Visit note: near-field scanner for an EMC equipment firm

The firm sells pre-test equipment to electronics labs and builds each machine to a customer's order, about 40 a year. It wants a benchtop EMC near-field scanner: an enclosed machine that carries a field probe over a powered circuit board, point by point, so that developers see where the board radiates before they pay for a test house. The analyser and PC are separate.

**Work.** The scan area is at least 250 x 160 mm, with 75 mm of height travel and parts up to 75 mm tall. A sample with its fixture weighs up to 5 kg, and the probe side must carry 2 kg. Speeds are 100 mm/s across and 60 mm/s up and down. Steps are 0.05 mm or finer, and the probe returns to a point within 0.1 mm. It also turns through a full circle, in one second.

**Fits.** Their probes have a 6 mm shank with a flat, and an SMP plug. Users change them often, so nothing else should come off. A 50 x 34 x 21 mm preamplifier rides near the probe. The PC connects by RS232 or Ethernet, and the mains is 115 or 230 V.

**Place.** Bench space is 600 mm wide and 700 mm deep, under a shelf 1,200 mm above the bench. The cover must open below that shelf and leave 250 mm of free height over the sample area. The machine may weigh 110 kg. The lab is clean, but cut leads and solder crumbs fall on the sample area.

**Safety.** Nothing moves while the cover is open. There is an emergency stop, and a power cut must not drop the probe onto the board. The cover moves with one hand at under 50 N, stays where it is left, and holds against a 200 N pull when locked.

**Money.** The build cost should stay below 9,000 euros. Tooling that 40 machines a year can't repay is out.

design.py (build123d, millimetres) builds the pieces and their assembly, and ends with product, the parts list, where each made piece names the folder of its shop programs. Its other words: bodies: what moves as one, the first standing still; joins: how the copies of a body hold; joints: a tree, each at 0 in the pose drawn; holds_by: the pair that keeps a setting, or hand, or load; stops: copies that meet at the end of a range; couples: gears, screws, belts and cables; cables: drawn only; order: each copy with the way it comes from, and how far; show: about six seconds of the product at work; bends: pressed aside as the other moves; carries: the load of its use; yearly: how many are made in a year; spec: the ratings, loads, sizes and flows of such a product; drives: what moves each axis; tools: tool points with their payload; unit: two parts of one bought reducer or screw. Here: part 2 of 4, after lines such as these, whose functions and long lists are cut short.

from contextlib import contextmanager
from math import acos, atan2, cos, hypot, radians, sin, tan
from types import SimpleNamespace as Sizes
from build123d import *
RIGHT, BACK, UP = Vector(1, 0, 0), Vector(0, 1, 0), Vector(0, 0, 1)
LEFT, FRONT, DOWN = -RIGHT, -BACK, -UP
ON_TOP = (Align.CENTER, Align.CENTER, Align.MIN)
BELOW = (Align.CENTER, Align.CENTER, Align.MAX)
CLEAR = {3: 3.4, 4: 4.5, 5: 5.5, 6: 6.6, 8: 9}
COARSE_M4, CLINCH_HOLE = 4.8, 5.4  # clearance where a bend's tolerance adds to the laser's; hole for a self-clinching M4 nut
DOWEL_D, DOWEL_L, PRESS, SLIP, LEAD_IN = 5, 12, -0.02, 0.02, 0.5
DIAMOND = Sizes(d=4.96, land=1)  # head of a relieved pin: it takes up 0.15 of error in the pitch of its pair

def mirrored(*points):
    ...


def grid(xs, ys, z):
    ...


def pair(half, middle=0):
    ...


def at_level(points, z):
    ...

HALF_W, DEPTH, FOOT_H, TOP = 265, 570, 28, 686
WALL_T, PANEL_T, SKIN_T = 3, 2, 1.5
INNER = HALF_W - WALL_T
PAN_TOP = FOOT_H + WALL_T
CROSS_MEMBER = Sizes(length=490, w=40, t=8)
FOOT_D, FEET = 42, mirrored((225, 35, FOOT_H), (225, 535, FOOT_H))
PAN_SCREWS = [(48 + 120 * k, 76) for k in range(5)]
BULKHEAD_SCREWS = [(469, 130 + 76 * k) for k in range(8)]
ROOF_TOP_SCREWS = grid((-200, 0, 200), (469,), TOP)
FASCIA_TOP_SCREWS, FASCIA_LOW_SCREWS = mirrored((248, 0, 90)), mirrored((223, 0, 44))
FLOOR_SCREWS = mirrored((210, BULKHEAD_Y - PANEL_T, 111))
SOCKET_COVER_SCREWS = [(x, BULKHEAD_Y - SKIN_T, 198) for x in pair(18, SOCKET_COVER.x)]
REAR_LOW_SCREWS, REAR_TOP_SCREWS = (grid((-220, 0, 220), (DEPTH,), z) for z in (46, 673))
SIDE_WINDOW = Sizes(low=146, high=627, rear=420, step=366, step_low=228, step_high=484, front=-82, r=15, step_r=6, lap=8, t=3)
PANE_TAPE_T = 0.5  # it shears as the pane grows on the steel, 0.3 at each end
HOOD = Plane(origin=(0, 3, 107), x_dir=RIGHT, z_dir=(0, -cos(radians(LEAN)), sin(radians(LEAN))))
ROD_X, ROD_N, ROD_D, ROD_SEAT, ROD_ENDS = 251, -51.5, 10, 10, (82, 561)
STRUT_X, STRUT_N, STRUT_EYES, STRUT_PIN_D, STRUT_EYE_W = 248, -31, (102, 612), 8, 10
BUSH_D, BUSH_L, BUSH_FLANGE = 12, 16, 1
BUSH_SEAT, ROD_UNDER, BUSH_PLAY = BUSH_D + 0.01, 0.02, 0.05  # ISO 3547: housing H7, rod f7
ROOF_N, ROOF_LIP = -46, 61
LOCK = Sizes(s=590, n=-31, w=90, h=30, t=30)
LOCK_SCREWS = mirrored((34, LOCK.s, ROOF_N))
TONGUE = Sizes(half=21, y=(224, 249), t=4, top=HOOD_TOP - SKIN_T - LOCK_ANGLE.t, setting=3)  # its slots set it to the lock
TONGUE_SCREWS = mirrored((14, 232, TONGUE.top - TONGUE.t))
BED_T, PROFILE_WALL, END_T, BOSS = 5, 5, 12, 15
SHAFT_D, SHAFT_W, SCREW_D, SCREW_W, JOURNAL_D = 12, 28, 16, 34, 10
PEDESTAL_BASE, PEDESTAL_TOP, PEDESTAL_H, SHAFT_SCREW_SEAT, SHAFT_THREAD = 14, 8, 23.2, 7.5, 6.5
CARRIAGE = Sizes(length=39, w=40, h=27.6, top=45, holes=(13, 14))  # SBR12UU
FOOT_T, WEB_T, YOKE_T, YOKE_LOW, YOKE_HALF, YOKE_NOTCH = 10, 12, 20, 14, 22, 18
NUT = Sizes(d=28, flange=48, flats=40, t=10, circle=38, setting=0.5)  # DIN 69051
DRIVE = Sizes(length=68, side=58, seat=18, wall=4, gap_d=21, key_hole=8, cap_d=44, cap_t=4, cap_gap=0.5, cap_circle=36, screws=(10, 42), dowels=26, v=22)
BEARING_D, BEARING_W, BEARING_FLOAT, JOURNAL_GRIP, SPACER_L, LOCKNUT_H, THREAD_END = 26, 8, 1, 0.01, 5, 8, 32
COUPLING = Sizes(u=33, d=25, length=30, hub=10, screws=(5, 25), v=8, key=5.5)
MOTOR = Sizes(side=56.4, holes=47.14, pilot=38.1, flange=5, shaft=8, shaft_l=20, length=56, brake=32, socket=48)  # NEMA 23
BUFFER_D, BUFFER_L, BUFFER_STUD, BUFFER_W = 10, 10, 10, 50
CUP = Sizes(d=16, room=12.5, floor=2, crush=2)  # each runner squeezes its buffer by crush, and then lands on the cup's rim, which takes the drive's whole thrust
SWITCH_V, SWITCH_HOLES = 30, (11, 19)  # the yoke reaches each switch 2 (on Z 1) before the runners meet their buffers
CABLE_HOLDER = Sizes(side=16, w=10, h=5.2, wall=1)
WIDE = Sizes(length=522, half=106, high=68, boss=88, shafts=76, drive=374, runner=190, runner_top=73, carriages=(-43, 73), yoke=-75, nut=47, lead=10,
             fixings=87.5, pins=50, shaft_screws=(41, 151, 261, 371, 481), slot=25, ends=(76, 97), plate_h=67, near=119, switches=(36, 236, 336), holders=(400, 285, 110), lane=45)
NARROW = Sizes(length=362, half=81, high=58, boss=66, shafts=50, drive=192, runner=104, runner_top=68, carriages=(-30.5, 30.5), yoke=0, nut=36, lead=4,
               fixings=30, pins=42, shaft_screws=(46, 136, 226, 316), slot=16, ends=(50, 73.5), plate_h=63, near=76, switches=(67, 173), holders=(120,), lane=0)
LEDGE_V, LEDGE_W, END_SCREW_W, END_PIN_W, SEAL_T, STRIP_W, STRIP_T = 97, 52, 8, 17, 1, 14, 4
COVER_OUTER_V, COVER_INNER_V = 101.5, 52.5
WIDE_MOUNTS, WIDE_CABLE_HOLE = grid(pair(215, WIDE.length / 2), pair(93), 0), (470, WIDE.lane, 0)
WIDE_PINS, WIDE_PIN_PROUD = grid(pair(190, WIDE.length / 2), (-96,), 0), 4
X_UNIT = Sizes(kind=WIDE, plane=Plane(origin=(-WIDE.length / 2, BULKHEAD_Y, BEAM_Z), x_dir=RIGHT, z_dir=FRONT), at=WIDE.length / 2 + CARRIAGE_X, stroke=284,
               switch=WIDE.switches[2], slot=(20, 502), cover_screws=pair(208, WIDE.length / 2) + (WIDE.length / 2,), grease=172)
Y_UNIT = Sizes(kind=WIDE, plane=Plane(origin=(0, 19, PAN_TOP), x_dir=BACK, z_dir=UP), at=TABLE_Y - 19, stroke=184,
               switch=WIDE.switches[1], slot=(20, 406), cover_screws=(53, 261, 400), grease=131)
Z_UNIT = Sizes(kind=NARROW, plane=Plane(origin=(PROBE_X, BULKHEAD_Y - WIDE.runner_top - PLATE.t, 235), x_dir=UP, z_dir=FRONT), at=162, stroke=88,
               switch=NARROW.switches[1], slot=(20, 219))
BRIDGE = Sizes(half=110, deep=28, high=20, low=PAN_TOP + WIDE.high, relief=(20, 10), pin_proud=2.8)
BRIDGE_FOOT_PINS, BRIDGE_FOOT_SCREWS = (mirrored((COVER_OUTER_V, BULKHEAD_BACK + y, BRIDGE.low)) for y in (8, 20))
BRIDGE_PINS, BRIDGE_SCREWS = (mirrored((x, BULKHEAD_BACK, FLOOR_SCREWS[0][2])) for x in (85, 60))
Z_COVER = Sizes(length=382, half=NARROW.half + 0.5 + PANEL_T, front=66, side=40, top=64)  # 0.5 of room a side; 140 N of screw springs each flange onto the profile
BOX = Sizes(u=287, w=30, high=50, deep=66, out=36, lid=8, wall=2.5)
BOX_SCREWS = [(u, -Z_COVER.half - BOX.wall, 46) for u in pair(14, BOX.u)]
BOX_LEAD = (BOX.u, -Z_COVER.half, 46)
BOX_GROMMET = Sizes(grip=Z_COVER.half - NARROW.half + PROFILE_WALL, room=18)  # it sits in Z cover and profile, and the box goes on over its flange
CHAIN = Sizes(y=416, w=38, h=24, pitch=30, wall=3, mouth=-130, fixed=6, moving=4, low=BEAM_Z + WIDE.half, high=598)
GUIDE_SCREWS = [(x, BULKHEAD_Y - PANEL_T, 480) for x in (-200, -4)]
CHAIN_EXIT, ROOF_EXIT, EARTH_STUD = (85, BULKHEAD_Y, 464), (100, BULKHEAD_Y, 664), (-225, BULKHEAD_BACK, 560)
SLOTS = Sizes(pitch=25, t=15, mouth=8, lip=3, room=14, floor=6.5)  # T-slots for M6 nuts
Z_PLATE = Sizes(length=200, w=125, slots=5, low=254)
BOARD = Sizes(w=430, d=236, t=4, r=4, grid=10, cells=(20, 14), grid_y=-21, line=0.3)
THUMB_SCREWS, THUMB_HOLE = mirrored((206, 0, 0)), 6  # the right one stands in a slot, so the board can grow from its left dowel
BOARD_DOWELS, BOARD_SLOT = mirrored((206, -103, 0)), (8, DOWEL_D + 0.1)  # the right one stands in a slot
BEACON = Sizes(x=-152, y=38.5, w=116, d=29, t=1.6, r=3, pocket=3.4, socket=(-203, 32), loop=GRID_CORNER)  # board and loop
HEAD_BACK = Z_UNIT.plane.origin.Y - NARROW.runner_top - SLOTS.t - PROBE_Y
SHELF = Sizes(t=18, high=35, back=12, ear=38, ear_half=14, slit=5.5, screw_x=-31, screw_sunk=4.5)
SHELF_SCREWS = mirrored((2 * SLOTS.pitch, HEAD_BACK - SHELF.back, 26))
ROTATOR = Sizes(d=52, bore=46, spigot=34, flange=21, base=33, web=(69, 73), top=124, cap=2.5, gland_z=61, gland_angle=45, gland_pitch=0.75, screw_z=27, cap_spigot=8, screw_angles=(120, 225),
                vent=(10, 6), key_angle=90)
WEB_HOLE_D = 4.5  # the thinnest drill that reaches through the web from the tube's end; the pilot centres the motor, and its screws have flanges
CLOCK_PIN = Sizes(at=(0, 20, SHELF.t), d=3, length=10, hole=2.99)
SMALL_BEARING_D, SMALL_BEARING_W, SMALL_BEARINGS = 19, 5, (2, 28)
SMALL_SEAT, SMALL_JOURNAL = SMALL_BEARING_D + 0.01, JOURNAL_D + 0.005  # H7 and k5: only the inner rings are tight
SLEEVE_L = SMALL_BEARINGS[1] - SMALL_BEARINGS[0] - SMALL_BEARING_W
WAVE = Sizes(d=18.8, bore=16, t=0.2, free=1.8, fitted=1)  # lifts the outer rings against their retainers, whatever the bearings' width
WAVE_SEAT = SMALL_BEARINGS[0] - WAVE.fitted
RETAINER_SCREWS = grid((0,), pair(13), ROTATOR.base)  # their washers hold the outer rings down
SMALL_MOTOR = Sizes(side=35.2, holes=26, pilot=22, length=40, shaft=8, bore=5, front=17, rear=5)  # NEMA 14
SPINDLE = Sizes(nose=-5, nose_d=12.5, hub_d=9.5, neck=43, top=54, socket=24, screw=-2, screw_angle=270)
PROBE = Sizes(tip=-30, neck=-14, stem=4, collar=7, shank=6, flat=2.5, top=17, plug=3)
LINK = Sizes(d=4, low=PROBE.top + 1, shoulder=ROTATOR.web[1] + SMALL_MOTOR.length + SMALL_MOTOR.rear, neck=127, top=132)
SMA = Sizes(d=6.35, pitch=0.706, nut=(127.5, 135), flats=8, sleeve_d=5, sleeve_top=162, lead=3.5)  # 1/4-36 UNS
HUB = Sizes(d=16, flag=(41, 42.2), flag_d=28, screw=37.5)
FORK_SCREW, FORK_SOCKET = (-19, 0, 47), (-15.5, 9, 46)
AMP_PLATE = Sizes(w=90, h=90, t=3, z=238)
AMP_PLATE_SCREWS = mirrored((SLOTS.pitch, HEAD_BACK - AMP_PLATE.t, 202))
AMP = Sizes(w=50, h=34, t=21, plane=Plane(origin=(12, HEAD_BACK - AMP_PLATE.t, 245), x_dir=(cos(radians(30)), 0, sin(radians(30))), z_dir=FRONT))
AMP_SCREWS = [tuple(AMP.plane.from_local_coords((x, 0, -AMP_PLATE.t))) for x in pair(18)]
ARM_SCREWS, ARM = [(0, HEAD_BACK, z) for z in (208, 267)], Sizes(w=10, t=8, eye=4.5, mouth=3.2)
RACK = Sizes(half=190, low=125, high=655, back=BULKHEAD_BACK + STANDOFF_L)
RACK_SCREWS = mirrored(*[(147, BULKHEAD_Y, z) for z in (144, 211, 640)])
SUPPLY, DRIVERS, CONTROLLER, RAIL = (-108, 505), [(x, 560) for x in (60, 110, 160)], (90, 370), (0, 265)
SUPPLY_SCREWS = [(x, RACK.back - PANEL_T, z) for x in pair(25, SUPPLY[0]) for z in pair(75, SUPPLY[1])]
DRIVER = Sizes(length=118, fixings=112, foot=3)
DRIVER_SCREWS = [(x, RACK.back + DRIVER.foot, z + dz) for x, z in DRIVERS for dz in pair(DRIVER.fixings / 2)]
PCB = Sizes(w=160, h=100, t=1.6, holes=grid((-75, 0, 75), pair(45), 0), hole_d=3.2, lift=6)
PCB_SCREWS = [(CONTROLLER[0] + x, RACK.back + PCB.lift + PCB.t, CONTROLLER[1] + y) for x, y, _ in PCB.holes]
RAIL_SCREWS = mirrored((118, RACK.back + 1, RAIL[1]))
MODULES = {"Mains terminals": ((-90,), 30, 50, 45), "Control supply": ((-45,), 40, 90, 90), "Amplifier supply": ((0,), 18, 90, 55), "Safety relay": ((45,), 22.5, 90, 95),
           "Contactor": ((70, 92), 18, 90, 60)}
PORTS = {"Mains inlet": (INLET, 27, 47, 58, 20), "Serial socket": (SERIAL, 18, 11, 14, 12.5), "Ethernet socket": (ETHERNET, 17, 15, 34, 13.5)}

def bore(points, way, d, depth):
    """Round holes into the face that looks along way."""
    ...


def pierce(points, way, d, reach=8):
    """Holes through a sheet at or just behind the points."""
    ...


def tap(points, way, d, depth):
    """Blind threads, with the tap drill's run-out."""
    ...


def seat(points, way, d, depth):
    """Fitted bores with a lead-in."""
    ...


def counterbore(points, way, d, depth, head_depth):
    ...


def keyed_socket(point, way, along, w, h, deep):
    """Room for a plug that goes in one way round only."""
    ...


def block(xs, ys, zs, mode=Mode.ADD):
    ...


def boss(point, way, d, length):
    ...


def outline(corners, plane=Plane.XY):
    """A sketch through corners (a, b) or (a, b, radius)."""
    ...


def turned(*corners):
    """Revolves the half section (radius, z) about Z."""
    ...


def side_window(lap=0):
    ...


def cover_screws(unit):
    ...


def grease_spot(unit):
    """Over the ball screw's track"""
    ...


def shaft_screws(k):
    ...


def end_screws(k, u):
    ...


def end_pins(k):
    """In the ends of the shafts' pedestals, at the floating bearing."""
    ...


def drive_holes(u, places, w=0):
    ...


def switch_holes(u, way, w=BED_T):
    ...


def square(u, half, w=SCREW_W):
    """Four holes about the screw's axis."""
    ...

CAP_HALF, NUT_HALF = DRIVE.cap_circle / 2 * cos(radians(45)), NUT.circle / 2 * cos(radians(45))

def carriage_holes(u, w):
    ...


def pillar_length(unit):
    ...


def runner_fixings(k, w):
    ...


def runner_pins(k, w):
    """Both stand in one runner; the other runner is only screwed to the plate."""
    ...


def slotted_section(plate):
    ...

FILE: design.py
def make_coordinate_board():
    b = BOARD
    with BuildPart() as board:
        with BuildSketch():
            RectangleRounded(b.w, b.d, b.r)
        extrude(amount=b.t)
        pierce(THUMB_SCREWS[1:], UP, THUMB_HOLE)
        pierce([(*BEACON.socket, 0)], UP, 10)
        pierce(BOARD_DOWELS[1:], UP, DOWEL_D + SLIP)
        with BuildSketch():
            with Locations(BOARD_DOWELS[0]):
                SlotOverall(*BOARD_SLOT)
            with Locations(THUMB_SCREWS[0]):
                SlotOverall(BOARD_SLOT[0], THUMB_HOLE)
        extrude(amount=b.t, mode=Mode.SUBTRACT)
        with Locations((0, b.grid_y, b.t)):
            with GridLocations(b.grid, 0, b.cells[0] + 1, 1):
                Box(b.line, b.cells[1] * b.grid, b.line, align=BELOW, mode=Mode.SUBTRACT)
            with GridLocations(0, b.grid, 1, b.cells[1] + 1):
                Box(b.cells[0] * b.grid, b.line, b.line, align=BELOW, mode=Mode.SUBTRACT)
    return board.part


def make_beacon_board():
    with BuildPart() as board:
        with BuildSketch():
            RectangleRounded(BEACON.w, BEACON.d, BEACON.r)
        extrude(amount=BEACON.t)
    return board.part


def make_controller_board():
    with BuildPart() as board:
        Box(PCB.w, PCB.h, PCB.t, align=ON_TOP)
        pierce(PCB.holes, UP, PCB.hole_d)
    return board.part


Z_PLATE_U = Z_PLATE.low - Z_UNIT.plane.origin.Z - Z_UNIT.at


def make_z_plate():
    with BuildPart() as plate:
        extrude(outline(slotted_section(Z_PLATE), Plane.YZ.offset(Z_PLATE_U)), Z_PLATE.length, dir=RIGHT)
        counterbore(runner_fixings(NARROW, SLOTS.t), UP, 6, SLOTS.t, SLOTS.t - SLOTS.floor)
        bore(runner_pins(NARROW, SLOTS.floor), UP, DOWEL_D + SLIP, SLOTS.floor)
    return plate.part


def make_shelf():
    s, half, front, r = SHELF, Z_PLATE.w / 2, HEAD_BACK - SHELF.back, ROTATOR.d / 2
    touch = atan2(front, half) - acos(r / hypot(half, front))
    with BuildPart() as shelf:
        with BuildSketch() as plan:
            Circle(r)
            Polygon((0, 0), (r * cos(touch), r * sin(touch)), (half, front), (half, HEAD_BACK), (-half, HEAD_BACK), (-half, front), (-s.ear, s.ear_half), (-s.ear, -s.ear_half), (0, -s.ear_half), align=None)
            fillet(plan.vertices().sort_by_distance((-r, -s.ear_half, 0))[0], 5.5)
            fillet(plan.vertices().sort_by_distance((-s.ear, s.ear_half, 0))[0], 10)
            fillet(plan.vertices().sort_by_distance((-s.ear, -s.ear_half, 0))[0], 2.5)
        extrude(amount=s.t)
        block(pair(half), (front, HEAD_BACK), (s.t, s.high))
        seat([(0, 0, s.t)], UP, ROTATOR.spigot + SLIP, s.t)
        block((-s.ear, 0), pair(s.slit / 2), (0, s.t), Mode.SUBTRACT)
        counterbore([(s.screw_x, -s.ear_half, s.t / 2)], FRONT, 4, s.ear_half, s.screw_sunk)
        tap([(s.screw_x, s.slit / 2, s.t / 2)], FRONT, 4, 10)
        bore(SHELF_SCREWS, FRONT, CLEAR[5], s.back)
        bore([CLOCK_PIN.at], UP, CLOCK_PIN.hole, CLOCK_PIN.length / 2 + 2)
    return shelf.part


def radial(angle, r, z):
    way = Vector(cos(radians(angle)), sin(radians(angle)), 0)
    return [way * r + UP * z], way


def make_rotator_base():
    r, spigot, register = ROTATOR, ROTATOR.spigot / 2 - 0.01, ROTATOR.bore / 2 - 0.02
    with BuildPart() as base:
        turned((8.5, 0), (spigot - LEAD_IN, 0), (spigot, LEAD_IN), (spigot, SHELF.t), (r.d / 2, SHELF.t), (r.d / 2, r.flange), (register, r.flange),
               (register, r.base - LEAD_IN), (register - LEAD_IN, r.base), (8.5, r.base))
        seat([(0, 0, r.base)], UP, SMALL_SEAT, r.base - WAVE_SEAT)
        bore([CLOCK_PIN.at], DOWN, CLOCK_PIN.d + SLIP, CLOCK_PIN.length / 2 + 2)
        tap(RETAINER_SCREWS, UP, 4, 10)
        tap(at_level([FORK_SCREW], r.base), UP, 3, 8)
        for angle in r.screw_angles:
            tap(*radial(angle, register, r.screw_z), 3, 7)
    return base.part


def make_rotator_tube():
    r = ROTATOR
    with BuildPart() as tube:
        boss((0, 0, r.flange), UP, r.d, r.top - r.flange)
        seat([(0, 0, r.flange)], DOWN, r.bore, r.web[0] - r.flange)
        seat([(0, 0, r.top)], UP, r.bore, r.top - r.web[1])
        pierce([(0, 0, r.web[1])], UP, SMALL_MOTOR.pilot + 0.04)
        pierce([*grid(pair(SMALL_MOTOR.holes / 2), pair(SMALL_MOTOR.holes / 2), r.web[1]), (0, 20, r.web[1])], UP, WEB_HOLE_D)
        bore(*radial(r.gland_angle, r.d / 2, r.gland_z), 8, 6)
        bore(*radial(r.key_angle, r.d / 2, HUB.screw), CLEAR[3], 6)  # for the hub's set screw
        for angle in r.screw_angles:
            for z in (r.screw_z, r.top - r.cap_spigot / 2):
                bore(*radial(angle, r.d / 2, z), CLEAR[3], 6)
    return tube.part


def make_rotator_cap():
    r, spigot, low = ROTATOR, ROTATOR.bore / 2 - 0.04, -ROTATOR.cap_spigot
    with BuildPart() as cap:
        turned((5, low), (spigot - LEAD_IN, low), (spigot, low + LEAD_IN), (spigot, 0), (r.d / 2, 0), (r.d / 2, r.cap - 1), (r.d / 2 - 1, r.cap), (5, r.cap))
        bore([(*r.vent, r.cap)], UP, 5, r.cap - low)
        for angle in r.screw_angles:
            tap(*radial(angle, spigot, low / 2), 3, 7)
    return cap.part


def make_bearing_sleeve():
    with BuildPart() as sleeve:
        Cylinder(SMALL_BEARING_D / 2 - 0.05, SLEEVE_L, align=ON_TOP)
        Hole(8)
    return sleeve.part


def make_spindle_sleeve():
    """Between the inner rings; it is faced to the same length as the bearing sleeve."""
    with BuildPart() as sleeve:
        Cylinder(SPINDLE.nose_d / 2, SLEEVE_L, align=ON_TOP)
        Hole(JOURNAL_D / 2 + 0.05)
    return sleeve.part


def make_spindle():
    """The probe plugs into its nose from below, up to the collar; a set screw on the shank's flat gives it its direction."""
    s, r, hub, end, top = SPINDLE, SMALL_JOURNAL / 2, SPINDLE.hub_d / 2, SMALL_MOTOR.shaft / 2, ROTATOR.base
    with BuildPart() as spindle:
        turned((0, s.nose), (s.nose_d / 2, s.nose), (s.nose_d / 2, SMALL_BEARINGS[0]), (r, SMALL_BEARINGS[0]), (r, top - LEAD_IN), (hub, top), (hub, s.neck - LEAD_IN), (hub - LEAD_IN, s.neck),
               (end, s.neck), (end, s.top - LEAD_IN), (end - LEAD_IN, s.top), (0, s.top))
        bore([(0, 0, s.top)], UP, LINK.d + 0.1, s.top - s.nose)
        bore([(0, 0, s.nose)], DOWN, PROBE.shank + SLIP, s.socket)
        bore(*radial(s.screw_angle, s.nose_d / 2, s.screw), 3, s.nose_d / 2)
        bore(*radial(ROTATOR.key_angle, hub, HUB.screw), 3.1, hub)
    return spindle.part


def make_hub():
    """Its flag is half a disc, so the fork tells on which side of home the probe stands. Its set screw passes through the spindle's wall, as a key, and clamps the probe link."""
    h, low, r = HUB, ROTATOR.base, HUB.d / 2
    with BuildPart() as hub:
        turned((0, low), (SPINDLE.nose_d / 2, low), (SPINDLE.nose_d / 2, low + 1), (r, low + 1), (r, h.flag[0]), (0, h.flag[0]))
        with BuildSketch(Plane.XY.offset(h.flag[0])) as flag:
            Circle(h.flag_d / 2)
            split(bisect_by=Plane.ZX)
            Circle(r)
            fillet(flag.vertices().sort_by_distance((0, 0, 0))[:2], 2)
        extrude(amount=h.flag[1] - h.flag[0])
        bore([(0, 0, low)], DOWN, SPINDLE.hub_d + SLIP, h.flag[1] - low)
        bore(*radial(ROTATOR.key_angle, r, h.screw), 3, r)
    return hub.part


def make_amplifier_plate():
    p = AMP_PLATE
    with BuildPart() as plate:
        with BuildSketch(Plane.XZ.offset(-HEAD_BACK)):
            with Locations((0, p.z)):
                RectangleRounded(p.w, p.h, 2)
        extrude(amount=p.t)
        pierce(AMP_PLATE_SCREWS, BACK, CLEAR[5])
        pierce(AMP_SCREWS + ARM_SCREWS, BACK, CLEAR[3])
    return plate.part


def make_guide_arm():
    """The coaxial lead snaps into its eye from the front, and twists there as the probe turns."""
    root = HEAD_BACK - AMP_PLATE.t
    with BuildPart() as arm:
        with BuildSketch():
            Circle(ARM.w / 2)
            Rectangle(ARM.w, root, align=(Align.CENTER, Align.MIN))
            Circle(ARM.eye / 2, mode=Mode.SUBTRACT)
            Rectangle(ARM.mouth, ARM.w, align=(Align.CENTER, Align.MAX), mode=Mode.SUBTRACT)
        extrude(amount=ARM.t / 2, both=True)
        tap([(0, root, 0)], BACK, 3, 10)
    return arm.part


# ================================================================ standard parts
def hex_socket(z, af, depth):
    with BuildSketch(Plane.XY.offset(z)) as socket:
        RegularPolygon(af / 2, 6, major_radius=False)
    extrude(socket.sketch, -depth, mode=Mode.SUBTRACT)


def hexagon(z, af, high):
    with BuildSketch(Plane.XY.offset(z)) as section:
        RegularPolygon(af / 2, 6, major_radius=False)
    extrude(section.sketch, high)


def tip(d, length):
    return [(d / 2, -length + 0.1 * d), (0.4 * d, -length), (0, -length)]


def make_cap_screw(d, length):
    head, key = {3: (5.5, 2.5), 4: (7, 3), 5: (8.5, 4), 6: (10, 5)}[d]
    with BuildPart() as screw:
        turned((0, d), (head / 2 - 0.1 * d, d), (head / 2, 0.9 * d), (head / 2, 0), (d / 2, 0), *tip(d, length))
        hex_socket(d, key, 0.55 * d)
    return screw.part


def make_button_screw(d, length):
    head, key, high = {3: (5.7, 2), 4: (7.6, 2.5), 5: (9.5, 3), 6: (10.5, 4)}[d] + (0.55 * d,)
    with BuildPart() as screw:
        with BuildSketch(Plane.XZ):
            with BuildLine():
                Polyline((head / 2, 0.15 * high), (head / 2, 0), (d / 2, 0), *tip(d, length), (0, high), (0.62 * key, high))
                RadiusArc((0.62 * key, high), (head / 2, 0.15 * high), 0.65 * head)
            make_face()
        revolve(axis=Axis.Z)
        hex_socket(high, key, 0.6 * high)
    return screw.part


def make_flanged_screw():
    """ISO 7380-2, M3x8."""
    with BuildPart() as screw:
        turned((0, 1.65), (1.4, 1.65), (2.6, 0.7), (3.45, 0.7), (3.45, 0), (1.5, 0), *tip(3, 8))
        hex_socket(1.65, 2, 1)
    return screw.part


def make_countersunk_screw(d, length):
    with BuildPart() as screw:
        turned((0, 0), (1.12 * d, 0), (d / 2, -0.62 * d), *tip(d, length))
        hex_socket(0, 0.6 * d, 0.44 * d)
    return screw.part


def make_set_screw(d, length):
    with BuildPart() as screw:
        turned((0, 0), (d / 2, 0), *tip(d, length))
        hex_socket(0, d / 2, min(d / 2, 0.4 * length))
    return screw.part


def make_nut(d, af, high):
    with BuildPart() as nut:
        hexagon(0, af, high)
        Hole(d / 2)
    return nut.part


def make_ring(bore_d, d, high):
    """Washers, standoffs, ring nuts and bearing rings."""
    with BuildPart() as ring:
        Cylinder(d / 2, high, align=ON_TOP)
        Hole(bore_d / 2)
    return ring.part


def make_wave_washer():
    return make_ring(WAVE.bore, WAVE.d, WAVE.fitted)


def make_nylon_nut():
    with BuildPart() as nut:
        hexagon(0, 7, 3.2)
        turned((0, 3.2), (3.3, 3.2), (2.8, 5), (0, 5))
        Hole(2)
    return nut.part


def make_clinch_nut():
    with BuildPart() as nut:
        turned((2, -0.9), (CLINCH_HOLE / 2, -0.9), (CLINCH_HOLE / 2, 0), (3.95, 0), (3.95, 2), (2, 2))
    return nut.part


def make_cable_holder():
    h = CABLE_HOLDER
    with BuildPart() as holder:
        Box(h.side, h.side, h.h + 2 * h.wall, align=ON_TOP)
        block(pair(h.side / 2), pair(h.w / 2), (h.wall, h.wall + h.h), Mode.SUBTRACT)
    return holder.part


def make_dowel(d=DOWEL_D, length=DOWEL_L):
    r, lead = d / 2, d / 10
    with BuildPart() as dowel:
        turned((0, 0), (r - lead, 0), (r, lead), (r, length - lead), (r - lead, length), (0, length))
    return dowel.part


def make_diamond_pin():
    """Its head is relieved along X, and bears on two lands across."""
    r, head, half, land = DOWEL_D / 2, DIAMOND.d / 2, DOWEL_L / 2, DIAMOND.land / 2
    with BuildPart() as pin:
        turned((0, 0), (r - LEAD_IN, 0), (r, LEAD_IN), (r, half), (head, half), (head, DOWEL_L - LEAD_IN), (head - LEAD_IN, DOWEL_L), (0, DOWEL_L))
        for way in (1, -1):
            extrude(outline([(way * x, y) for x, y in ((land, r), (0.8 * r, 0), (land, -r), (r, -r), (r, r))], Plane.XY.offset(half)), half, dir=UP, mode=Mode.SUBTRACT)
    return pin.part


def make_e_clip(groove, t):
    with BuildPart() as clip:
        with BuildSketch():
            Circle(groove)
            Circle(groove / 2, mode=Mode.SUBTRACT)
            Polygon((0, -0.34 * groove), (groove, -0.46 * groove), (groove, 0.46 * groove), (0, 0.34 * groove), align=None, mode=Mode.SUBTRACT)
        extrude(amount=t)
    return clip.part


def make_gland():
    with BuildPart() as gland:
        turned((0, -8), (6, -8), (6, 5.5), (0, 5.5))
        hexagon(0, 15, 3.5)
        hexagon(5.5, 14.5, 10)
        turned((0, 15.5), (7.2, 15.5), (7.2, 19), (6, 22), (0, 22))
        Hole(3.25)
    return gland.part


def make_grommet(hole, t):
    r = hole / 2
    with BuildPart() as grommet:
        turned((r - 2, 2), (r + 2.5, 2, 1), (r + 2.5, 0), (r, 0), (r, -t), (r + 1, -t), (r, -t - 2), (r - 2, -t - 2))
    return grommet.part


def make_plug(d):
    with BuildPart() as plug:
        turned((0, 1.2), (d / 2 + 1, 1.2), (d / 2 + 2, 0.4), (d / 2 + 2, 0), (d / 2, 0), (d / 2, -PANEL_T), (d / 2 + 0.3, -PANEL_T), (d / 2 - 0.3, -5), (d / 2 - 1, -5), (d / 2 - 1, 0), (0, 0))
    return plug.part


def make_pane_tape():
    with BuildPart() as tape:
        extrude(outline(side_window(SIDE_WINDOW.lap), Plane.YZ), PANE_TAPE_T, dir=RIGHT)
        extrude(outline(side_window(), Plane.YZ), PANE_TAPE_T, dir=RIGHT, mode=Mode.SUBTRACT)
    return tape.part


def make_foot():
    r, low = FOOT_D / 2, CROSS_MEMBER.t - FOOT_H
    with BuildPart() as foot:
        turned((0, low), (r, low, 2), (r, low + 12, 2), (11, -2), (11, 0), (4, 0), (4, 22), (0, 22))
    return foot.part


def make_thumb_screw():
    with BuildPart() as screw:
        turned((0, 8), (10, 8, 1), (10, 3, 1), (5, 3), (5, 0), (2.5, 0), *tip(5, 16))
    return screw.part


def make_slot_nut():
    with BuildPart() as nut:
        Box(14, SLOTS.room - 1, 5, align=BELOW)
        Hole(2.5)
    return nut.part


# ================================================================ bought units
def shaft_threads(k):
    return grid(k.shaft_screws, (0,), -SHAFT_D / 2)


def make_guide_shaft(k):
    with BuildPart() as shaft:
        boss((END_T + 1, 0, 0), RIGHT, SHAFT_D, k.length - 2 * END_T - 2)
        tap(shaft_threads(k), DOWN, 4, SHAFT_THREAD)
    return shaft.part


def make_carriage():
    c, top = CARRIAGE, CARRIAGE.top - SHAFT_W
    with BuildPart() as carriage:
        block(pair(c.length / 2), pair(c.w / 2), (top - c.h, top))
        extrude(outline([(4.5, 0), (-4.5, 0), (-4.5, -4), (-10, top - c.h), (10, top - c.h), (4.5, -4)], Plane.YZ), c.length, both=True, mode=Mode.SUBTRACT)
        pierce([(0, 0, 0)], RIGHT, SHAFT_D + 0.04, c.length)
        bore(carriage_holes(0, top), UP, 5, 12)
    return carriage.part


def make_ball_screw(k):
    j, r, collar, shoulder = JOURNAL_D / 2, SCREW_D / 2, 6.5, k.drive + DRIVE.seat - 2 * BEARING_W
    clip = END_T - BEARING_W
    with BuildPart() as screw:
        turned((0, 1), (j, 1), (j, clip - 0.95), (3.5, clip - 0.95), (3.5, clip), (j + JOURNAL_GRIP / 2, clip), (j + JOURNAL_GRIP / 2, END_T), (collar, END_T), (collar, END_T + 3), (r, END_T + 3), (r, k.drive - 5),
               (collar, k.drive - 5), (collar, shoulder), (j, shoulder), (j, k.drive + THREAD_END), (4, k.drive + THREAD_END), (4, k.drive + 46), (0, k.drive + 46))
    return screw.part


def make_ball_nut(k):
    with BuildPart() as nut:
        with BuildSketch():
            Circle(NUT.flange / 2)
            Rectangle(NUT.flange, NUT.flats, mode=Mode.INTERSECT)
        extrude(amount=NUT.t)
        Cylinder(NUT.d / 2, k.nut, align=ON_TOP)
        Hole(SCREW_D / 2 + 0.05)
        bore(grid(pair(NUT_HALF), pair(NUT_HALF), NUT.t), UP, CLEAR[5], NUT.t)
    return nut.part


def make_stator(brake=0):
    m = MOTOR
    with BuildPart() as motor:
        with BuildSketch():
            RectangleRounded(m.side, m.side, 4)
        extrude(amount=m.length)
        with Locations((0, 0, m.flange)), GridLocations(m.side, m.side, 2, 2):
            Box(20, 20, m.length, align=ON_TOP, mode=Mode.SUBTRACT)
        boss((0, 0, 0), DOWN, m.pilot, 1.6)
        if brake:
            boss((0, 0, m.length), UP, 50, brake)
            keyed_socket((0, 0, m.length + brake), UP, RIGHT, 16, 6, 5)
        else:
            block((m.side / 2, m.side / 2 + 2), pair(9), pair(5, m.socket))
            keyed_socket((m.side / 2 + 2, 0, m.socket), RIGHT, BACK, 15, 6, 5)
        bore(grid(pair(m.holes / 2), pair(m.holes / 2), m.flange), UP, CLEAR[5], m.flange)
        bore([(0, 0, -1.6)], DOWN, m.shaft + 0.1, m.length)
    return motor.part


def make_rotor():
    with BuildPart() as rotor:
        boss((0, 0, -MOTOR.shaft_l), UP, MOTOR.shaft, MOTOR.shaft_l + MOTOR.length - 2)
    return rotor.part


def make_coupling(c):
    r, bore_r = c.d / 2, MOTOR.shaft / 2
    with BuildPart() as coupling:
        turned((bore_r, 0), (r, 0), (r, c.hub), (r - 1.5, c.hub), (r - 1.5, c.length - c.hub), (r, c.length - c.hub), (r, c.length), (bore_r, c.length))
        bore([(c.v, r, z) for z in c.screws], BACK, c.key, r - 3.5)
    return coupling.part


def make_buffer():
    with BuildPart() as buffer:
        turned((0, BUFFER_L), (BUFFER_D / 2, BUFFER_L, 1), (BUFFER_D / 2, 0), (2, 0), *tip(4, BUFFER_STUD))
    return buffer.part


def make_limit_switch():
    with BuildPart() as switch:
        block((-6, 6), pair(6), (0, YOKE_LOW - BED_T - 1))
        block((6, 24), pair(6), (0, 4))
        pierce(grid(SWITCH_HOLES, (0,), 0), UP, CLEAR[3])
        keyed_socket((0, -6, 3.6), FRONT, RIGHT, 8, 4.6, 3)
    return switch.part


def make_slot_seal(unit):
    """Twin lips about the slot's middle line."""
    k, (start, end) = unit.kind, unit.slot
    first, last, gap = unit.at - k.runner / 2, unit.at + k.runner / 2, WEB_T / 2 + 0.2
    start, end = start - 4, max(end + 4, last + 34)
    slit = [(start, 0.1), (first - 30, 0.1), (first, gap), (last, gap), (last + 30, 0.1), (end, 0.1)]
    with BuildPart() as seal:
        block((start - 4, end + 4), (-30, 20) if k is WIDE else pair(14), pair(SEAL_T / 2))
        extrude(outline(slit + [(u, -v) for u, v in slit[::-1]]), SEAL_T, both=True, mode=Mode.SUBTRACT)
        if k is WIDE:
            pierce(grid(unit.cover_screws, (COVER_INNER_V - k.shafts,), 0), UP, CLEAR[4])
    return seal.part


def make_chain(links):
    c, length = CHAIN, links * CHAIN.pitch
    with BuildPart() as chain:
        block((0, length), pair(c.w / 2), (0, c.h))
        block((0, length), pair(c.w / 2 - c.wall), (c.wall, c.h - c.wall), Mode.SUBTRACT)
        block((length - c.pitch, length), pair(c.w / 2 - c.wall), (c.wall, c.h), Mode.SUBTRACT)
        with Locations(*[(c.pitch * (k + 0.5) / 2, 0, c.h) for k in range(2 * links - 2)]):
            Box(6, c.w - 2 * c.wall, c.wall, align=BELOW, mode=Mode.SUBTRACT)
        with Locations(*grid([c.pitch * k for k in range(1, links)], pair(c.w / 2), 0)):
            Box(2, 2, c.h, align=ON_TOP, mode=Mode.SUBTRACT)
        for way in (BACK, FRONT):
            bore([Vector(c.pitch * k + 8, 0, c.h / 2) + way * (c.w / 2) for k in range(links)], way, 7, 1)
        bore(grid((length - c.pitch / 2,), pair(8), c.wall), UP, CLEAR[4], c.wall)
    return chain.part


BOX_FACE = -Z_COVER.half - BOX.out
BOX_LID_SCREWS = [(BOX.u + way * (BOX.high / 2 - 6), BOX_FACE + 3, BOX.w + way * (BOX.deep / 2 - 6)) for way in (1, -1)]
BOX_GLANDS = [((BOX.u + BOX.high / 2, -Z_COVER.half - 16, BOX.w - 3), RIGHT), ((BOX.u, -Z_COVER.half - 16, BOX.w + BOX.deep / 2), UP)]


def box_section(v, inset=0):
    with BuildSketch(Plane.XZ.offset(-v)) as section:
        with Locations((BOX.u, BOX.w)):
            RectangleRounded(BOX.high - 2 * inset, BOX.deep - 2 * inset, 5 - inset)
    return section.sketch


def make_junction_box():
    rim = BOX_FACE + BOX.lid
    with BuildPart() as box:
        extrude(box_section(-Z_COVER.half), BOX.out - BOX.lid)
        extrude(box_section(-Z_COVER.half - BOX.wall, BOX.wall), BOX.out, mode=Mode.SUBTRACT)
        for u, _, w in BOX_LID_SCREWS:
            boss((u, rim, w), BACK, 9, BOX.out - BOX.lid)
        bore([(u, rim, w) for u, _, w in BOX_LID_SCREWS], FRONT, 3, 10)
        pierce(BOX_SCREWS, BACK, CLEAR[4])
        pierce([BOX_LEAD], BACK, BOX_GROMMET.room)
        for spot, way in BOX_GLANDS:
            bore([spot], way, 12, 9)
    return box.part


def make_junction_lid():
    with BuildPart() as lid:
        extrude(box_section(BOX_FACE + BOX.lid), BOX.lid)
        fillet(lid.edges().group_by(Axis.Y)[0], 1.5)
        extrude(box_section(BOX_FACE + BOX.lid, BOX.wall + 2), BOX.lid - 5.5, mode=Mode.SUBTRACT)
        for u, _, w in BOX_LID_SCREWS:
            boss((u, BOX_FACE + BOX.lid, w), FRONT, 8, 4)
        counterbore([(u, BOX_FACE, w) for u, _, w in BOX_LID_SCREWS], FRONT, 3, BOX.lid, 3)
    return lid.part


def make_elbow():
    with BuildPart() as elbow:
        turned((0, -7), (6, -7), (6, 12), (0, 12))
        hexagon(0, 14, 3)
        boss((-7, 0, 12), RIGHT, 14, 24)
        boss((17, 0, 12), RIGHT, 15.5, 10)
        bore([(0, 0, -7)], DOWN, 8, 22)
        bore([(27, 0, 12)], RIGHT, 9, 30)
    return elbow.part


def make_elbow_boot():
    with BuildPart() as boot:
        turned((3.2, -5), (4.5, -5), (4.5, 0), (6.5, 0), (6.5, 10), (4.5, 28), (3.2, 28))
    return boot.part


def make_earth_bolt():
    with BuildPart() as bolt:
        turned((0, 10), (2.5, 10), (3.5, 5), (3.5, 1), (5, 1), (5, 0), (2, 0), *tip(4, 7))
        hexagon(1, 7, 3.2)
    return bolt.part


def make_cable_clip():
    with BuildPart() as clip:
        block((-5, 11), pair(5), (0, 2))
        boss((11, -5, 4.5), BACK, 9, 10)
        pierce([(11, 0, 4.5)], BACK, 4.6)
        pierce([(0, 0, 0)], UP, CLEAR[4])
    return clip.part


def make_small_stator():
    m = SMALL_MOTOR
    with BuildPart() as motor:
        Box(m.side, m.side, m.length, align=ON_TOP)
        chamfer(motor.edges().filter_by(Axis.Z), 4)
        boss((0, 0, 0), DOWN, m.pilot, 2)
        Hole(m.shaft / 2 + 0.05)
        bore(grid(pair(m.holes / 2), pair(m.holes / 2), 0), DOWN, 3, 5)
        keyed_socket((0, m.side / 2, 12), BACK, RIGHT, 12, 4.5, 5)
    return motor.part

def make_fork_sensor():
    x, y, z = FORK_SOCKET
    with BuildPart() as fork:
        block((-22, -10.5), pair(4), (ROTATOR.base, FORK_SCREW[2]))
        block((-15.5, -10.5), pair(4), (HUB.flag[0] - 1.2, HUB.flag[1] + 1.2), Mode.SUBTRACT)
        block(pair(3.5, x), (3, y), pair(2.4, z))
        keyed_socket(FORK_SOCKET, BACK, RIGHT, 5, 2.6, 3)
        bore([FORK_SCREW], UP, CLEAR[3], FORK_SCREW[2] - ROTATOR.base)
    return fork.part


def make_rotator_plug():
    with BuildPart() as plug:
        turned((0, -3), (4, -3), (4, 0), (5.5, 0), (5.5, 8), (0, 8))
        boss((0, -6, 8), BACK, 11, 22)
        boss((0, 16, 8), BACK, 8, 12)
        bore([(0, 0, -3)], DOWN, 5.2, 13)
        bore([(0, 28, 8)], BACK, 5.2, 30)
    return plug.part


def make_probe():
    """Stem, collar and a shank with a flat; it ends in an SMP plug."""
    p, seat_z = PROBE, SPINDLE.nose
    with BuildPart() as probe:
        turned((0, p.tip), (1, p.tip, 0.5), (1, p.neck - 1), (p.stem / 2, p.neck), (p.stem / 2, seat_z - 1), (p.collar / 2, seat_z - 1), (p.collar / 2, seat_z), (p.shank / 2, seat_z),
               (p.shank / 2, p.top - LEAD_IN), (p.shank / 2 - LEAD_IN, p.top), (p.plug / 2, p.top), (p.plug / 2, p.top + 4), (0, p.top + 4))
        block(pair(p.shank / 2), (-p.shank, -p.flat), pair(1.7, SPINDLE.screw), Mode.SUBTRACT)
    return probe.part


def make_probe_link():
    """Stays in the spindle and the hollow motor: an SMP socket for the probe below, an SMA socket on top."""
    k = LINK
    with BuildPart() as link:
        turned((0, k.low), (k.d / 2, k.low), (k.d / 2, k.shoulder), (4, k.shoulder), (4, k.neck), (SMA.d / 2, k.neck), (SMA.d / 2, k.top), (0, k.top))
        bore([(0, 0, k.low)], DOWN, PROBE.plug, 3.5)
    return link.part


def make_coax_plug():
    low, high = SMA.nut
    with BuildPart() as plug:
        hexagon(low, SMA.flats, high - low)
        bore([(0, 0, low)], DOWN, SMA.d, LINK.top - low)
    return plug.part


def make_amplifier():
    with BuildPart() as amplifier:
        with BuildSketch():
            RectangleRounded(AMP.w, AMP.h, 2)
        extrude(amount=AMP.t)
        chamfer(amplifier.edges().group_by(Axis.Z)[-1], 1)
        bore(grid(pair(18), (0,), 0), DOWN, 3, 7)
        for spot, way in AMP_PORTS:
            bore([spot], way, SMA.d, 5)
    return amplifier.part


AMP_PORTS = [((-AMP.w / 2, 2, 13), LEFT), ((15, -AMP.h / 2, 13), FRONT)]


def make_sma_plug():
    with BuildPart() as plug:
        turned((0, -5), (3.175, -5), (3.175, 5), (2.5, 5), (2.5, 19), (0, 19))
        hexagon(5, 8, 7)
    return plug.part


def make_sma_socket():
    with BuildPart() as socket:
        Box(6.4, 6.4, 2, align=ON_TOP)
        Cylinder(3.175, 14, align=ON_TOP)
        bore([(0, 0, 14)], UP, 4.6, 2)
    return socket.part


def make_bush():
    inside, outside = (ROD_D - ROD_UNDER + BUSH_PLAY) / 2, BUSH_SEAT / 2 + 0.015
    with BuildPart() as bush:
        turned((inside, BUSH_FLANGE), (9, BUSH_FLANGE), (9, 0), (outside, 0), (outside, 0.6 - BUSH_L), (outside - 0.3, -BUSH_L), (inside, -BUSH_L))
    return bush.part


def strut_eye():
    boss((-STRUT_EYE_W / 2, 0, 0), RIGHT, 15, STRUT_EYE_W)
    pierce([(0, 0, 0)], RIGHT, STRUT_PIN_D + 0.04)


def make_strut_tube():
    with BuildPart() as tube:
        turned((0, -5), (4, -5), (4, -14), (9.5, -14, 3), (9.5, -416, 2), (4.05, -416), (4.05, -20), (0, -20))
        strut_eye()
    return tube.part


def make_strut_rod():
    with BuildPart() as rod:
        boss((0, 0, 5), UP, 8, STRUT_EYES[1] - STRUT_EYES[0] - 27)
        strut_eye()
    return rod.part


def make_hood_lock():
    with BuildPart() as lock:
        block(pair(LOCK.w / 2), pair(LOCK.h / 2, LOCK.s), (ROOF_N, ROOF_N + LOCK.t))
        block(pair(9), (LOCK.s - 4, LOCK.s + LOCK.h), pair(1.5, LOCK.n), Mode.SUBTRACT)
        counterbore(at_level(LOCK_SCREWS, ROOF_N + LOCK.t), UP, 4, LOCK.t, LOCK.t - 6)
    return lock.part


def make_lock_tongue():
    t = TONGUE
    with BuildPart() as tongue:
        block(pair(t.half), t.y, (t.top - t.t, t.top))
        with Locations(HOOD):
            block(pair(8), (LOCK.s - 2, 624), pair(1, LOCK.n))
        with BuildSketch(Plane.XY.offset(t.top)):
            with Locations(*at_level(TONGUE_SCREWS, 0)):
                SlotCenterToCenter(t.setting, CLEAR[4], rotation=90)
        extrude(amount=-t.t, mode=Mode.SUBTRACT)
    return tongue.part


def switch_body():
    with BuildSketch() as bezel:
        RectangleRounded(24, 18, 1)
    extrude(bezel.sketch, 6.5)
    turned((0, 0), (8, 0), (8, -10), (7.3, -10), (7.3, -38), (0, -38))


def make_button():
    with BuildPart() as button:
        switch_body()
        block(pair(10.1), pair(7.1), (4, 7), Mode.SUBTRACT)
    return button.part


def make_lens():
    with BuildPart() as lens:
        block(pair(10), pair(7), (4, 8.5))
        fillet(lens.edges().group_by(Axis.Z)[-1], 0.8)
    return lens.part


def make_key_switch():
    with BuildPart() as switch:
        switch_body()
        bore([(0, 0, 6.5)], UP, 13.1, 4)
    return switch.part


def make_key():
    with BuildPart() as key:
        boss((0, 0, 2.5), UP, 13, 6)
        block(pair(1), pair(3.5), (8.5, 14))
        boss((-1, 0, 20), RIGHT, 16, 2)
        with Locations((0, -11, 24)):
            Torus(10, 0.6)
    return key.part


def make_stop_switch():
    with BuildPart() as switch:
        turned((0, 6), (8.1, 6), (8.1, 10), (19, 10), (28, 2), (28, 0), (11, 0), (11, -12), (10.3, -12), (10.3, -50), (0, -50))
    return switch.part


def make_mushroom():
    with BuildPart() as mushroom:
        turned((0, 6), (8, 6), (8, 13), (17, 13), (17, 22, 2), (8, 23.6), (0, 24))
    return mushroom.part


def make_motor_supply():
    with BuildPart() as supply:
        block(pair(63.5), (0, 41), pair(115))
        block(pair(60), (20, 41), (-115, -99), Mode.SUBTRACT)
        bore([(0, 41, 65)], BACK, 58, 2)
        bore([(x, 0, z) for x in pair(25) for z in pair(75)], FRONT, 4, 6)
    return supply.part


def make_driver():
    with BuildPart() as driver:
        block(pair(17), (0, DRIVER.foot), pair(DRIVER.length / 2))
        block(pair(17), (DRIVER.foot, 76), pair(48))
        for z in (-24, 24):
            block(pair(6), (76, 84), pair(18, z))
        with Locations(*[(-17, y, 0) for y in range(12, 72, 8)]):
            Box(16, 4, 96, mode=Mode.SUBTRACT)
        pierce([(0, 0, z) for z in pair(DRIVER.fixings / 2)], BACK, CLEAR[4])
    return driver.part


def make_din_rail():
    """EN 60715, 35 x 7.5."""
    half = [(13.5, 0), (13.5, 6.5), (17.5, 6.5), (17.5, 7.5), (12.5, 7.5), (12.5, 1)]
    with BuildPart() as rail:
        extrude(outline([(y, z) for z, y in half] + [(y, -z) for z, y in half[::-1]], Plane.YZ), 130, both=True)
        pierce([(x, 0, 0) for x, _, _ in RAIL_SCREWS], BACK, CLEAR[4])
    return rail.part


def make_rail_module(name):
    _, w, h, deep = MODULES[name]
    with BuildPart() as module:
        block(pair(w / 2), (4, deep + 7.5), pair(h / 2))
        block(pair(w / 2), (6.5, 7.5), pair(17.5), Mode.SUBTRACT)
        block(pair(w / 2), (4, 6.5), pair(17), Mode.SUBTRACT)
        for z in pair(16.75):  # the two catches spring aside
            block(pair(w / 2), (7.5, 22), pair(0.75, z), Mode.SUBTRACT)
        for z in pair(20):
            block(pair(w / 2), (4, 22), pair(0.75, z), Mode.SUBTRACT)
        for way in (1, -1):
            block(pair(w / 2), (deep - 8, deep + 7.5), (way * (h / 2 - 10), way * h / 2), Mode.SUBTRACT)
    return module.part


def make_fan():
    with BuildPart() as fan:
        with BuildSketch():
            RectangleRounded(80, 80, 4)
            Circle(38, mode=Mode.SUBTRACT)
            Circle(16)
            with PolarLocations(27, 7):
                Rectangle(24, 2, rotation=20)
            with GridLocations(71.5, 71.5, 2, 2):
                Circle(CLEAR[4] / 2, mode=Mode.SUBTRACT)
        extrude(amount=-25)
    return fan.part


def make_serial_socket():
    """D-sub 9, behind the cover, with tapped flange."""
    _, w, h, deep, half = PORTS["Serial socket"]
    with BuildPart() as socket:
        block(pair(15.4), pair(6.25), (-3, 0))
        block(pair(w / 2), pair(h / 2), (-deep, 0))
        extrude(outline([(8.2, 4, 2), (-8.2, 4, 2), (-6.8, -4, 2), (6.8, -4, 2)]), 6, dir=UP)
        pierce(mirrored((half, 0, 0)), UP, 3)
    return socket.part


def make_weld_stud():
    with BuildPart() as piece:
        turned((0, 0), (2.75, 0), (2.75, STUD_FLANGE), (2, STUD_FLANGE), (2, 9.6), (1.6, 10), (0, 10))
    return piece.part


def make_port(name):
    _, w, h, deep, half = PORTS[name]
    with BuildPart() as port:
        with BuildSketch():
            RectangleRounded(2 * half + 8, h + 4, 2)
            with GridLocations(2 * half, 0, 2, 1):
                Circle(CLEAR[3] / 2, mode=Mode.SUBTRACT)
        extrude(amount=1.5)
        block(pair(w / 2), pair(h / 2), (-deep, 0))
        block(pair(w / 2 - 2), pair(h / 2 - 2), (-deep / 3, 1.5), Mode.SUBTRACT)
    return port.part


# ================================================================ where each copy goes, and in which order
PLACES, BODIES, JOINS, STOPS, BENDS, STEPS = {}, {"frame": []}, [], [], [], [[]]
WASHER_T, LUG_T, STUD_FLANGE = 0.8, 1.4, 0.8
SCREW_STANDARDS = {"Cap": "ISO4762", "Button": "ISO7380", "Countersunk": "ISO10642", "Set": "ISO4026"}


def facing(point, way, x_dir=None):
    return Plane(origin=point, z_dir=way, x_dir=x_dir).location


class Bench:
    """Places copies on one body, in the coordinates of a frame."""

    def __init__(self, body, frame=Location()):
        self.body, self.frame = body, frame

    def way(self, way):
        return [round(v, 5) for v in (Location((0, 0, 0), self.frame.orientation) * Pos(way)).position]

    def put(self, name, *places):
        first = len(PLACES.setdefault(name, []))
        PLACES[name] += [self.frame * place for place in places or [Location()]]
        names = [f"{name}-{k + 1}" for k in range(first, len(PLACES[name]))]
        BODIES.setdefault(self.body, []).extend(names)
        return names

    def step(self, names, way=None, travel=0):
        """way is a direction, or a list of moves from the place outward."""
        move = {} if way is None else {"path": [self.way(w) for w in way]} if isinstance(way, list) else {"from": self.way(way), "travel": travel}
        STEPS[-1].append({"put": names, **move})
        return names

    def fit(self, name, *places, way=None, travel=40, join=None):
        names = self.step(self.put(name, *places), way, travel)
        JOINS.extend([name, *join] for name in names if join)
        return names

    def screws(self, kind, d, length, points, way, path=None):
        return self.fit(f"{kind} screw M{d}x{length}", *[facing(p, way) for p in points], way=path or way, travel=length + 2)

    def bonding_screws(self, length, points, way):
        """M4 screws on toothed washers, which bite through the coat and earth the panel."""
        self.fit("Lock washer", *[facing(p, way) for p in points], way=way, travel=10)
        self.screws("Button", 4, length, [Vector(p) + way * WASHER_T for p in points], way)

    def clinch(self, host, points, way, behind):
        """Self-clinching nuts in host, for the screws whose heads lie at points and look along way."""
        self.fit("Clinch nut", *[facing(Vector(p) - way * behind, -way) for p in points], way=-way, travel=10, join=(host, "press"))

    def earth_stud(self, point, way, t, length):
        """A screw through a sheet of thickness t, with a nut of its own under the lug; its wires share one lug"""
        self.screws("Button", 4, length, [Vector(point) - way * t], -way)
        self.stack(point, way, "Lock washer", "Nut M4", "Earth lug", "Washer M4", "Nut M4")

    def stack(self, point, way, *names):
        point = Vector(point)
        for name in names:
            self.fit(name, facing(point, way), way=way, travel=16)
            point += way * {"Nut M4": 3.2, "Earth lug": LUG_T}.get(name, WASHER_T)

    def dowels(self, points, way, host, proud=DOWEL_L / 2, name="Dowel", along=None):
        return self.fit(name, *[facing(Vector(p) - way * (DOWEL_L - proud), way, along) for p in points], way=way, travel=DOWEL_L, join=(host, "press"))

    def pins(self, points, way, host, proud=DOWEL_L / 2):
        """A round dowel, and a diamond pin that is relieved toward it."""
        first, second = (Vector(p) for p in points)
        return self.dowels([first], way, host, proud) + self.dowels([second], way, host, proud, "Diamond pin", second - first)

    @contextmanager
    def group(self, name, way, travel=0):
        STEPS.append([])
        yield
        steps = STEPS.pop()
        STEPS[-1].append({"group": name, "steps": steps})
        self.step(["@" + name], way, travel)


def axial(u):
    return facing((u, 0, SCREW_W), RIGHT, BACK)


def bearing(name, bed, turning, place, way, travel=20):
    rings = bed.put(f"{name} outer ring", place) + turning.put(f"{name} inner ring", place)
    return bed.step(rings, way, travel)


def buffers(bed, points, way):
    """The stud of each buffer holds its cup."""
    bed.fit("Stop cup", *[facing(p, way) for p in points], way=way, travel=10)
    return bed.fit("Buffer", *[facing(Vector(p) + way * CUP.floor, way) for p in points], way=way, travel=BUFFER_STUD + 10)


def linear_unit(unit, axis, fixed, moving):
    """Builds one axis on the bench, with thread locker on its plain screws, and gives the copies that its drive and joints name."""
    k, size, length = unit.kind, *(("Wide", "Long") if unit.kind is WIDE else ("Narrow", "Short"))
    bed, turning = Bench(fixed, unit.plane.location), Bench(f"{axis} screw", unit.plane.location)
    slide, named = Bench(moving, unit.plane.location * Pos(unit.at, 0, 0)), Sizes()
    named.profile, = bed.fit(f"{size} profile")
    bed.fit("Dowel", *[Pos(p) for p in drive_holes(k.drive, [DRIVE.dowels])], way=UP, travel=70, join=(named.profile, "press"))
    bed.fit(f"{length} shaft", *[Pos(0, v, SHAFT_W) for v in pair(k.shafts)], way=UP, travel=60)
    bed.screws("Cap", 4, 20, at_level(shaft_screws(k), SHAFT_SCREW_SEAT), DOWN)
    bed.fit("Limit switch", Pos(k.switches[0], SWITCH_V, BED_T), Pos(unit.switch, SWITCH_V, BED_T) * Rot(0, 0, 180), way=UP, travel=70)
    bed.screws("Button", 3, 8, switch_holes(k.switches[0], 1, BED_T + 4) + switch_holes(unit.switch, -1, BED_T + 4), UP)
    bed.fit("Cable holder", *[Pos(u, k.lane, BED_T) for u in k.holders], way=UP, travel=70, join=(named.profile, "glue"))
    for u in k.carriages[::-1]:
        slide.fit("Ball carriage", *[Pos(u, v, SHAFT_W) for v in pair(k.shafts)], way=LEFT, travel=unit.at + u + 20)
    face, flange_u, screw_name = k.drive + DRIVE.length, k.yoke - YOKE_T / 2 - NUT.t, f"{length} ball"
    with bed.group(f"{axis} drive", UP, 80):
        bed.fit("Drive block", Pos(k.drive, 0, 0))
        for n in (1, 2):
            bearing("Thrust bearing", bed, turning, axial(k.drive + DRIVE.seat - n * BEARING_W), LEFT)
        bed.fit("Bearing cap", axial(k.drive - DRIVE.cap_gap), way=LEFT, travel=10)
        bed.screws("Button", 4, 12, square(k.drive - DRIVE.cap_gap - DRIVE.cap_t, CAP_HALF), LEFT)
        with bed.group(f"{axis} ball screw", LEFT, 60):
            named.screw, named.nut = bed.step(turning.put(f"{screw_name} screw", axial(0)) + slide.put(f"{screw_name} nut", axial(flange_u)))
            with slide.group(f"{axis} yoke", RIGHT, k.length):
                slide.dowels(grid((k.yoke,), pair(k.shafts), CARRIAGE.top), UP, *slide.fit(f"{size} yoke", Pos(k.yoke, 0, 0)))
            slide.screws("Cap", 5, 20, square(flange_u, NUT_HALF), LEFT)
            _, inner = bearing("Floating bearing", bed, turning, axial(END_T - BEARING_W), LEFT)
            JOINS.append([inner, named.screw, "press"])
            turning.fit("E-clip 7", axial(END_T - BEARING_W - 0.9), way=FRONT, travel=15)
        turning.fit("Bearing spacer", axial(k.drive + DRIVE.seat), way=RIGHT, travel=55)
        turning.fit("Locknut", axial(k.drive + DRIVE.seat + SPACER_L), way=RIGHT, travel=50)
        coupling, = turning.fit("Coupling", axial(k.drive + COUPLING.u), way=RIGHT, join=(named.screw, "clamp"))
        motor = "Motor" if k is WIDE else "Brake motor"
        named.stator, named.rotor = bed.step(bed.put(f"{motor} stator", axial(face)) + turning.put(f"{motor} rotor", axial(face)), RIGHT, 25)
        JOINS.append([coupling, named.rotor, "clamp"])
        bed.screws("Cap", 5, 16, square(face + MOTOR.flange, MOTOR.holes / 2), RIGHT)
    bed.screws("Countersunk", 5, 16, drive_holes(k.drive, DRIVE.screws), DOWN)
    with slide.group(f"{axis} pinned runner", UP, 40):
        pinned = slide.fit(f"{length} runner", Pos(0, -k.shafts, 0))
        named.pins = slide.pins(runner_pins(k, k.runner_top), UP, *pinned)
    named.runners = pinned + slide.fit(f"{length} runner", Pos(0, k.shafts, 0), way=UP)
    holes = [p for u in k.carriages for p in carriage_holes(u, 0)] + grid((k.yoke,), pair(CARRIAGE.holes[1]), 0)
    slide.screws("Cap", 5, 20, [(u, v + side, CARRIAGE.top + FOOT_T) for u, v, _ in holes for side in pair(k.shafts)], UP)
    with bed.group(f"{axis} idle end", LEFT, 40):
        bed.pins(end_pins(k), RIGHT, *bed.fit(f"{size} end plate"))
        near = buffers(bed, grid((END_T,), pair(k.shafts), BUFFER_W), RIGHT)
    bed.screws("Cap", 5, 16, end_screws(k, 6), LEFT)
    with bed.group(f"{axis} motor end", RIGHT, 160):
        bed.fit("Motor end plate" if k is WIDE else "Narrow end plate", Pos(k.length, 0, 0) * Rot(0, 0, 180))
        roots = [Vector(p) for p in grid((k.length - END_T,), pair(k.shafts), BUFFER_W)]
        if pillar_length(unit):
            bed.screws("Set", 4, 16, [root + LEFT * 8 for root in roots], LEFT)
            bed.fit(f"{axis.upper()} stop pillar", *[facing(root, LEFT) for root in roots], way=LEFT, travel=10)
        far = buffers(bed, [root + LEFT * pillar_length(unit) for root in roots], LEFT)
    bed.screws("Cap", 5, 16, end_screws(k, k.length - 6), RIGHT)
    if k is WIDE:
        bed.pins(WIDE_PINS, DOWN, named.profile, WIDE_PIN_PROUD)
    named.range = [k.near - unit.at, k.near + unit.stroke - unit.at]
    STOPS.extend({"joint": axis, "at": at, "between": [named.runners[0], end[0]]} for at, end in zip(named.range, (near, far)))
    return named


def sealed(unit, bed, axis, cover, under, named):
    """Bonds the lips behind a cover's slots; on the wide units a strip clamps their inner edge."""
    places = [Pos(0, way * unit.kind.shafts, under - SEAL_T / 2) * Rot(90 - 90 * way, 0, 0) for way in (-1, 1)]
    named.seals = bed.fit(f"{axis} slot seal", *places, way=DOWN, travel=70, join=(cover, "glue"))
    if unit.kind is WIDE:
        bed.fit(f"{axis} seal strip", *[Pos(0, 0, under - SEAL_T - STRIP_T / 2) * Rot(turn, 0, 0) for turn in (180, 0)], way=DOWN)
        bed.screws("Button", 4, 8, [p for p in cover_screws(unit) if abs(p[1]) == COVER_INNER_V], UP)
        bed.fit("Grease plug", Pos(grease_spot(unit)), way=UP, travel=10, join=(cover, "snap"))


def onto_runners(unit, named, bench, seat):
    """Screws a plate to the runners."""
    screws = bench.screws("Cap", 6, 16, runner_fixings(unit.kind, seat), UP)
    for side, seal in enumerate(named.seals):
        BENDS.extend([seal, copy] for copy in (named.runners[side], *named.pins * (side == 0), *screws[side::2]))  # only the runner's web parts the lips; the pins and screws lie inside it


def outer_cover_screws(unit, bed):
    bed.screws("Button", 4, 8, [p for p in cover_screws(unit) if abs(p[1]) == COVER_OUTER_V], UP)


def on_each_wall(spots):
    return [([(way * HALF_W, y, z) for y, z in spots], RIGHT * way) for way in (1, -1)]


def wall_screws(d, length, spots):
    for side in on_each_wall(spots):
        frame.screws("Button", d, length, *side)


def wall_nuts(host, spots, t):
    for side in on_each_wall(spots):
        frame.clinch(host, *side, WALL_T + t)


frame, x_bed, y_bed = Bench("frame"), Bench("frame", X_UNIT.plane.location), Bench("frame", Y_UNIT.plane.location)
carriage, z_bed = Bench("x carriage"), Bench("x carriage", Z_UNIT.plane.location)

# base and Y axis
pan, = frame.fit("Base pan")
wall_nuts(pan, PAN_SCREWS, WALL_T)
frame.clinch(pan, FASCIA_LOW_SCREWS, FRONT, PANEL_T + WALL_T)
frame.clinch(pan, REAR_LOW_SCREWS, BACK, SKIN_T + WALL_T)
frame.fit("Cross member", *[Pos(0, y, z) for _, y, z in FEET[::2]], way=DOWN)
frame.fit("Foot", *[Pos(p) for p in at_level(FEET, FOOT_H - CROSS_MEMBER.t)], way=DOWN)
frame.fit("Washer M8", *[Pos(p) for p in at_level(FEET, PAN_TOP)], way=UP, travel=60)
frame.fit("Nut M8", *[Pos(p) for p in at_level(FEET, PAN_TOP + 1.6)], way=UP, travel=60)
with frame.group("Y unit", UP, 80):
    y_axis = linear_unit(Y_UNIT, "y", "frame", "table")
y_bed.screws("Button", 6, 16, at_level(WIDE_MOUNTS, -WALL_T), DOWN)
with frame.group("floor", UP, 40):
    floor, = frame.fit("Floor")
    frame.clinch(floor, FASCIA_TOP_SCREWS, FRONT, 2 * PANEL_T)
    sealed(Y_UNIT, y_bed, "Y", floor, WIDE.high, y_axis)
outer_cover_screws(Y_UNIT, y_bed)

# bulkhead with the electrics, and walls
frame.pins(BRIDGE_FOOT_PINS, UP, y_axis.profile)
with frame.group("bulkhead", UP, 40):
    bulkhead, = frame.fit("Bulkhead")
    with frame.group("bridge bar", BACK, 10):
        frame.pins(BRIDGE_PINS, FRONT, *frame.fit("Bridge bar"), BRIDGE.pin_proud)
    wall_nuts(bulkhead, BULKHEAD_SCREWS, WALL_T)
    frame.clinch(bulkhead, ROOF_TOP_SCREWS, UP, PANEL_T + WALL_T)
    frame.clinch(bulkhead, FLOOR_SCREWS + GUIDE_SCREWS, FRONT, PANEL_T + WALL_T)
    frame.fit("Chain guide", way=FRONT)
    frame.screws("Button", 4, 8, GUIDE_SCREWS, FRONT)
    frame.clinch(bulkhead, SOCKET_COVER_SCREWS, FRONT, SKIN_T + WALL_T)
    frame.fit("Socket cover", way=FRONT)
    frame.screws("Button", 4, 8, SOCKET_COVER_SCREWS, FRONT)
    frame.fit("Grommet 24", facing(CHAIN_EXIT, FRONT), way=FRONT, travel=10, join=(bulkhead, "snap"))
    frame.fit("Grommet 16", facing(ROOF_EXIT, FRONT), way=FRONT, travel=10, join=(bulkhead, "snap"))
    frame.earth_stud(EARTH_STUD, BACK, WALL_T, 16)
    with frame.group("electrics", BACK, 60):
        rack, = frame.fit("Electronics plate")
        frame.fit("Standoff M4", *[facing((x, RACK.back, z), FRONT) for x, _, z in RACK_SCREWS], way=BACK, travel=12, join=(rack, "press"))
        frame.fit("Standoff M3", *[facing((x, RACK.back - PANEL_T, z), BACK) for x, _, z in PCB_SCREWS], way=FRONT, travel=12, join=(rack, "press"))
        frame.clinch(rack, [(x, RACK.back, z) for x, _, z in DRIVER_SCREWS + RAIL_SCREWS], BACK, PANEL_T)
        frame.fit("Motor supply", Pos(SUPPLY[0], RACK.back, SUPPLY[1]), way=BACK)
        frame.screws("Button", 4, 6, SUPPLY_SCREWS, FRONT)
        frame.fit("Stepper driver", *[Pos(x, RACK.back, z) for x, z in DRIVERS], way=BACK)
        frame.screws("Button", 4, 8, DRIVER_SCREWS, BACK)
        frame.fit("Controller board", facing((CONTROLLER[0], RACK.back + PCB.lift, CONTROLLER[1]), BACK, LEFT), way=BACK, travel=90)
        frame.screws("Button", 3, 6, PCB_SCREWS, BACK)
        rail, = frame.fit("DIN rail", Pos(RAIL[0], RACK.back, RAIL[1]), way=BACK, travel=90)
        frame.screws("Button", 4, 6, RAIL_SCREWS, BACK)
        for name, (xs, *_) in MODULES.items():
            frame.fit(name, *[Pos(x, RACK.back, RAIL[1]) for x in xs], way=BACK, travel=100, join=(rail, "snap"))
    frame.screws("Button", 4, 10, RACK_SCREWS, FRONT)
frame.screws("Cap", 4, 30, at_level(BRIDGE_FOOT_SCREWS, BRIDGE.low + BRIDGE.high), UP)
frame.screws("Button", 5, 16, [Vector(p) + FRONT * (WALL_T + PANEL_T) for p in BRIDGE_SCREWS], FRONT)
frame.bonding_screws(10, FLOOR_SCREWS, FRONT)
walls = frame.fit("Side wall", Pos(INNER, 0, 0), way=RIGHT) + frame.fit("Side wall", Pos(-HALF_W, 0, 0), way=LEFT)
wall_screws(4, 10, PAN_SCREWS[:-1] + BULKHEAD_SCREWS[1:])
for wall_side in on_each_wall([PAN_SCREWS[-1], BULKHEAD_SCREWS[0]]):
    frame.bonding_screws(10, *wall_side)
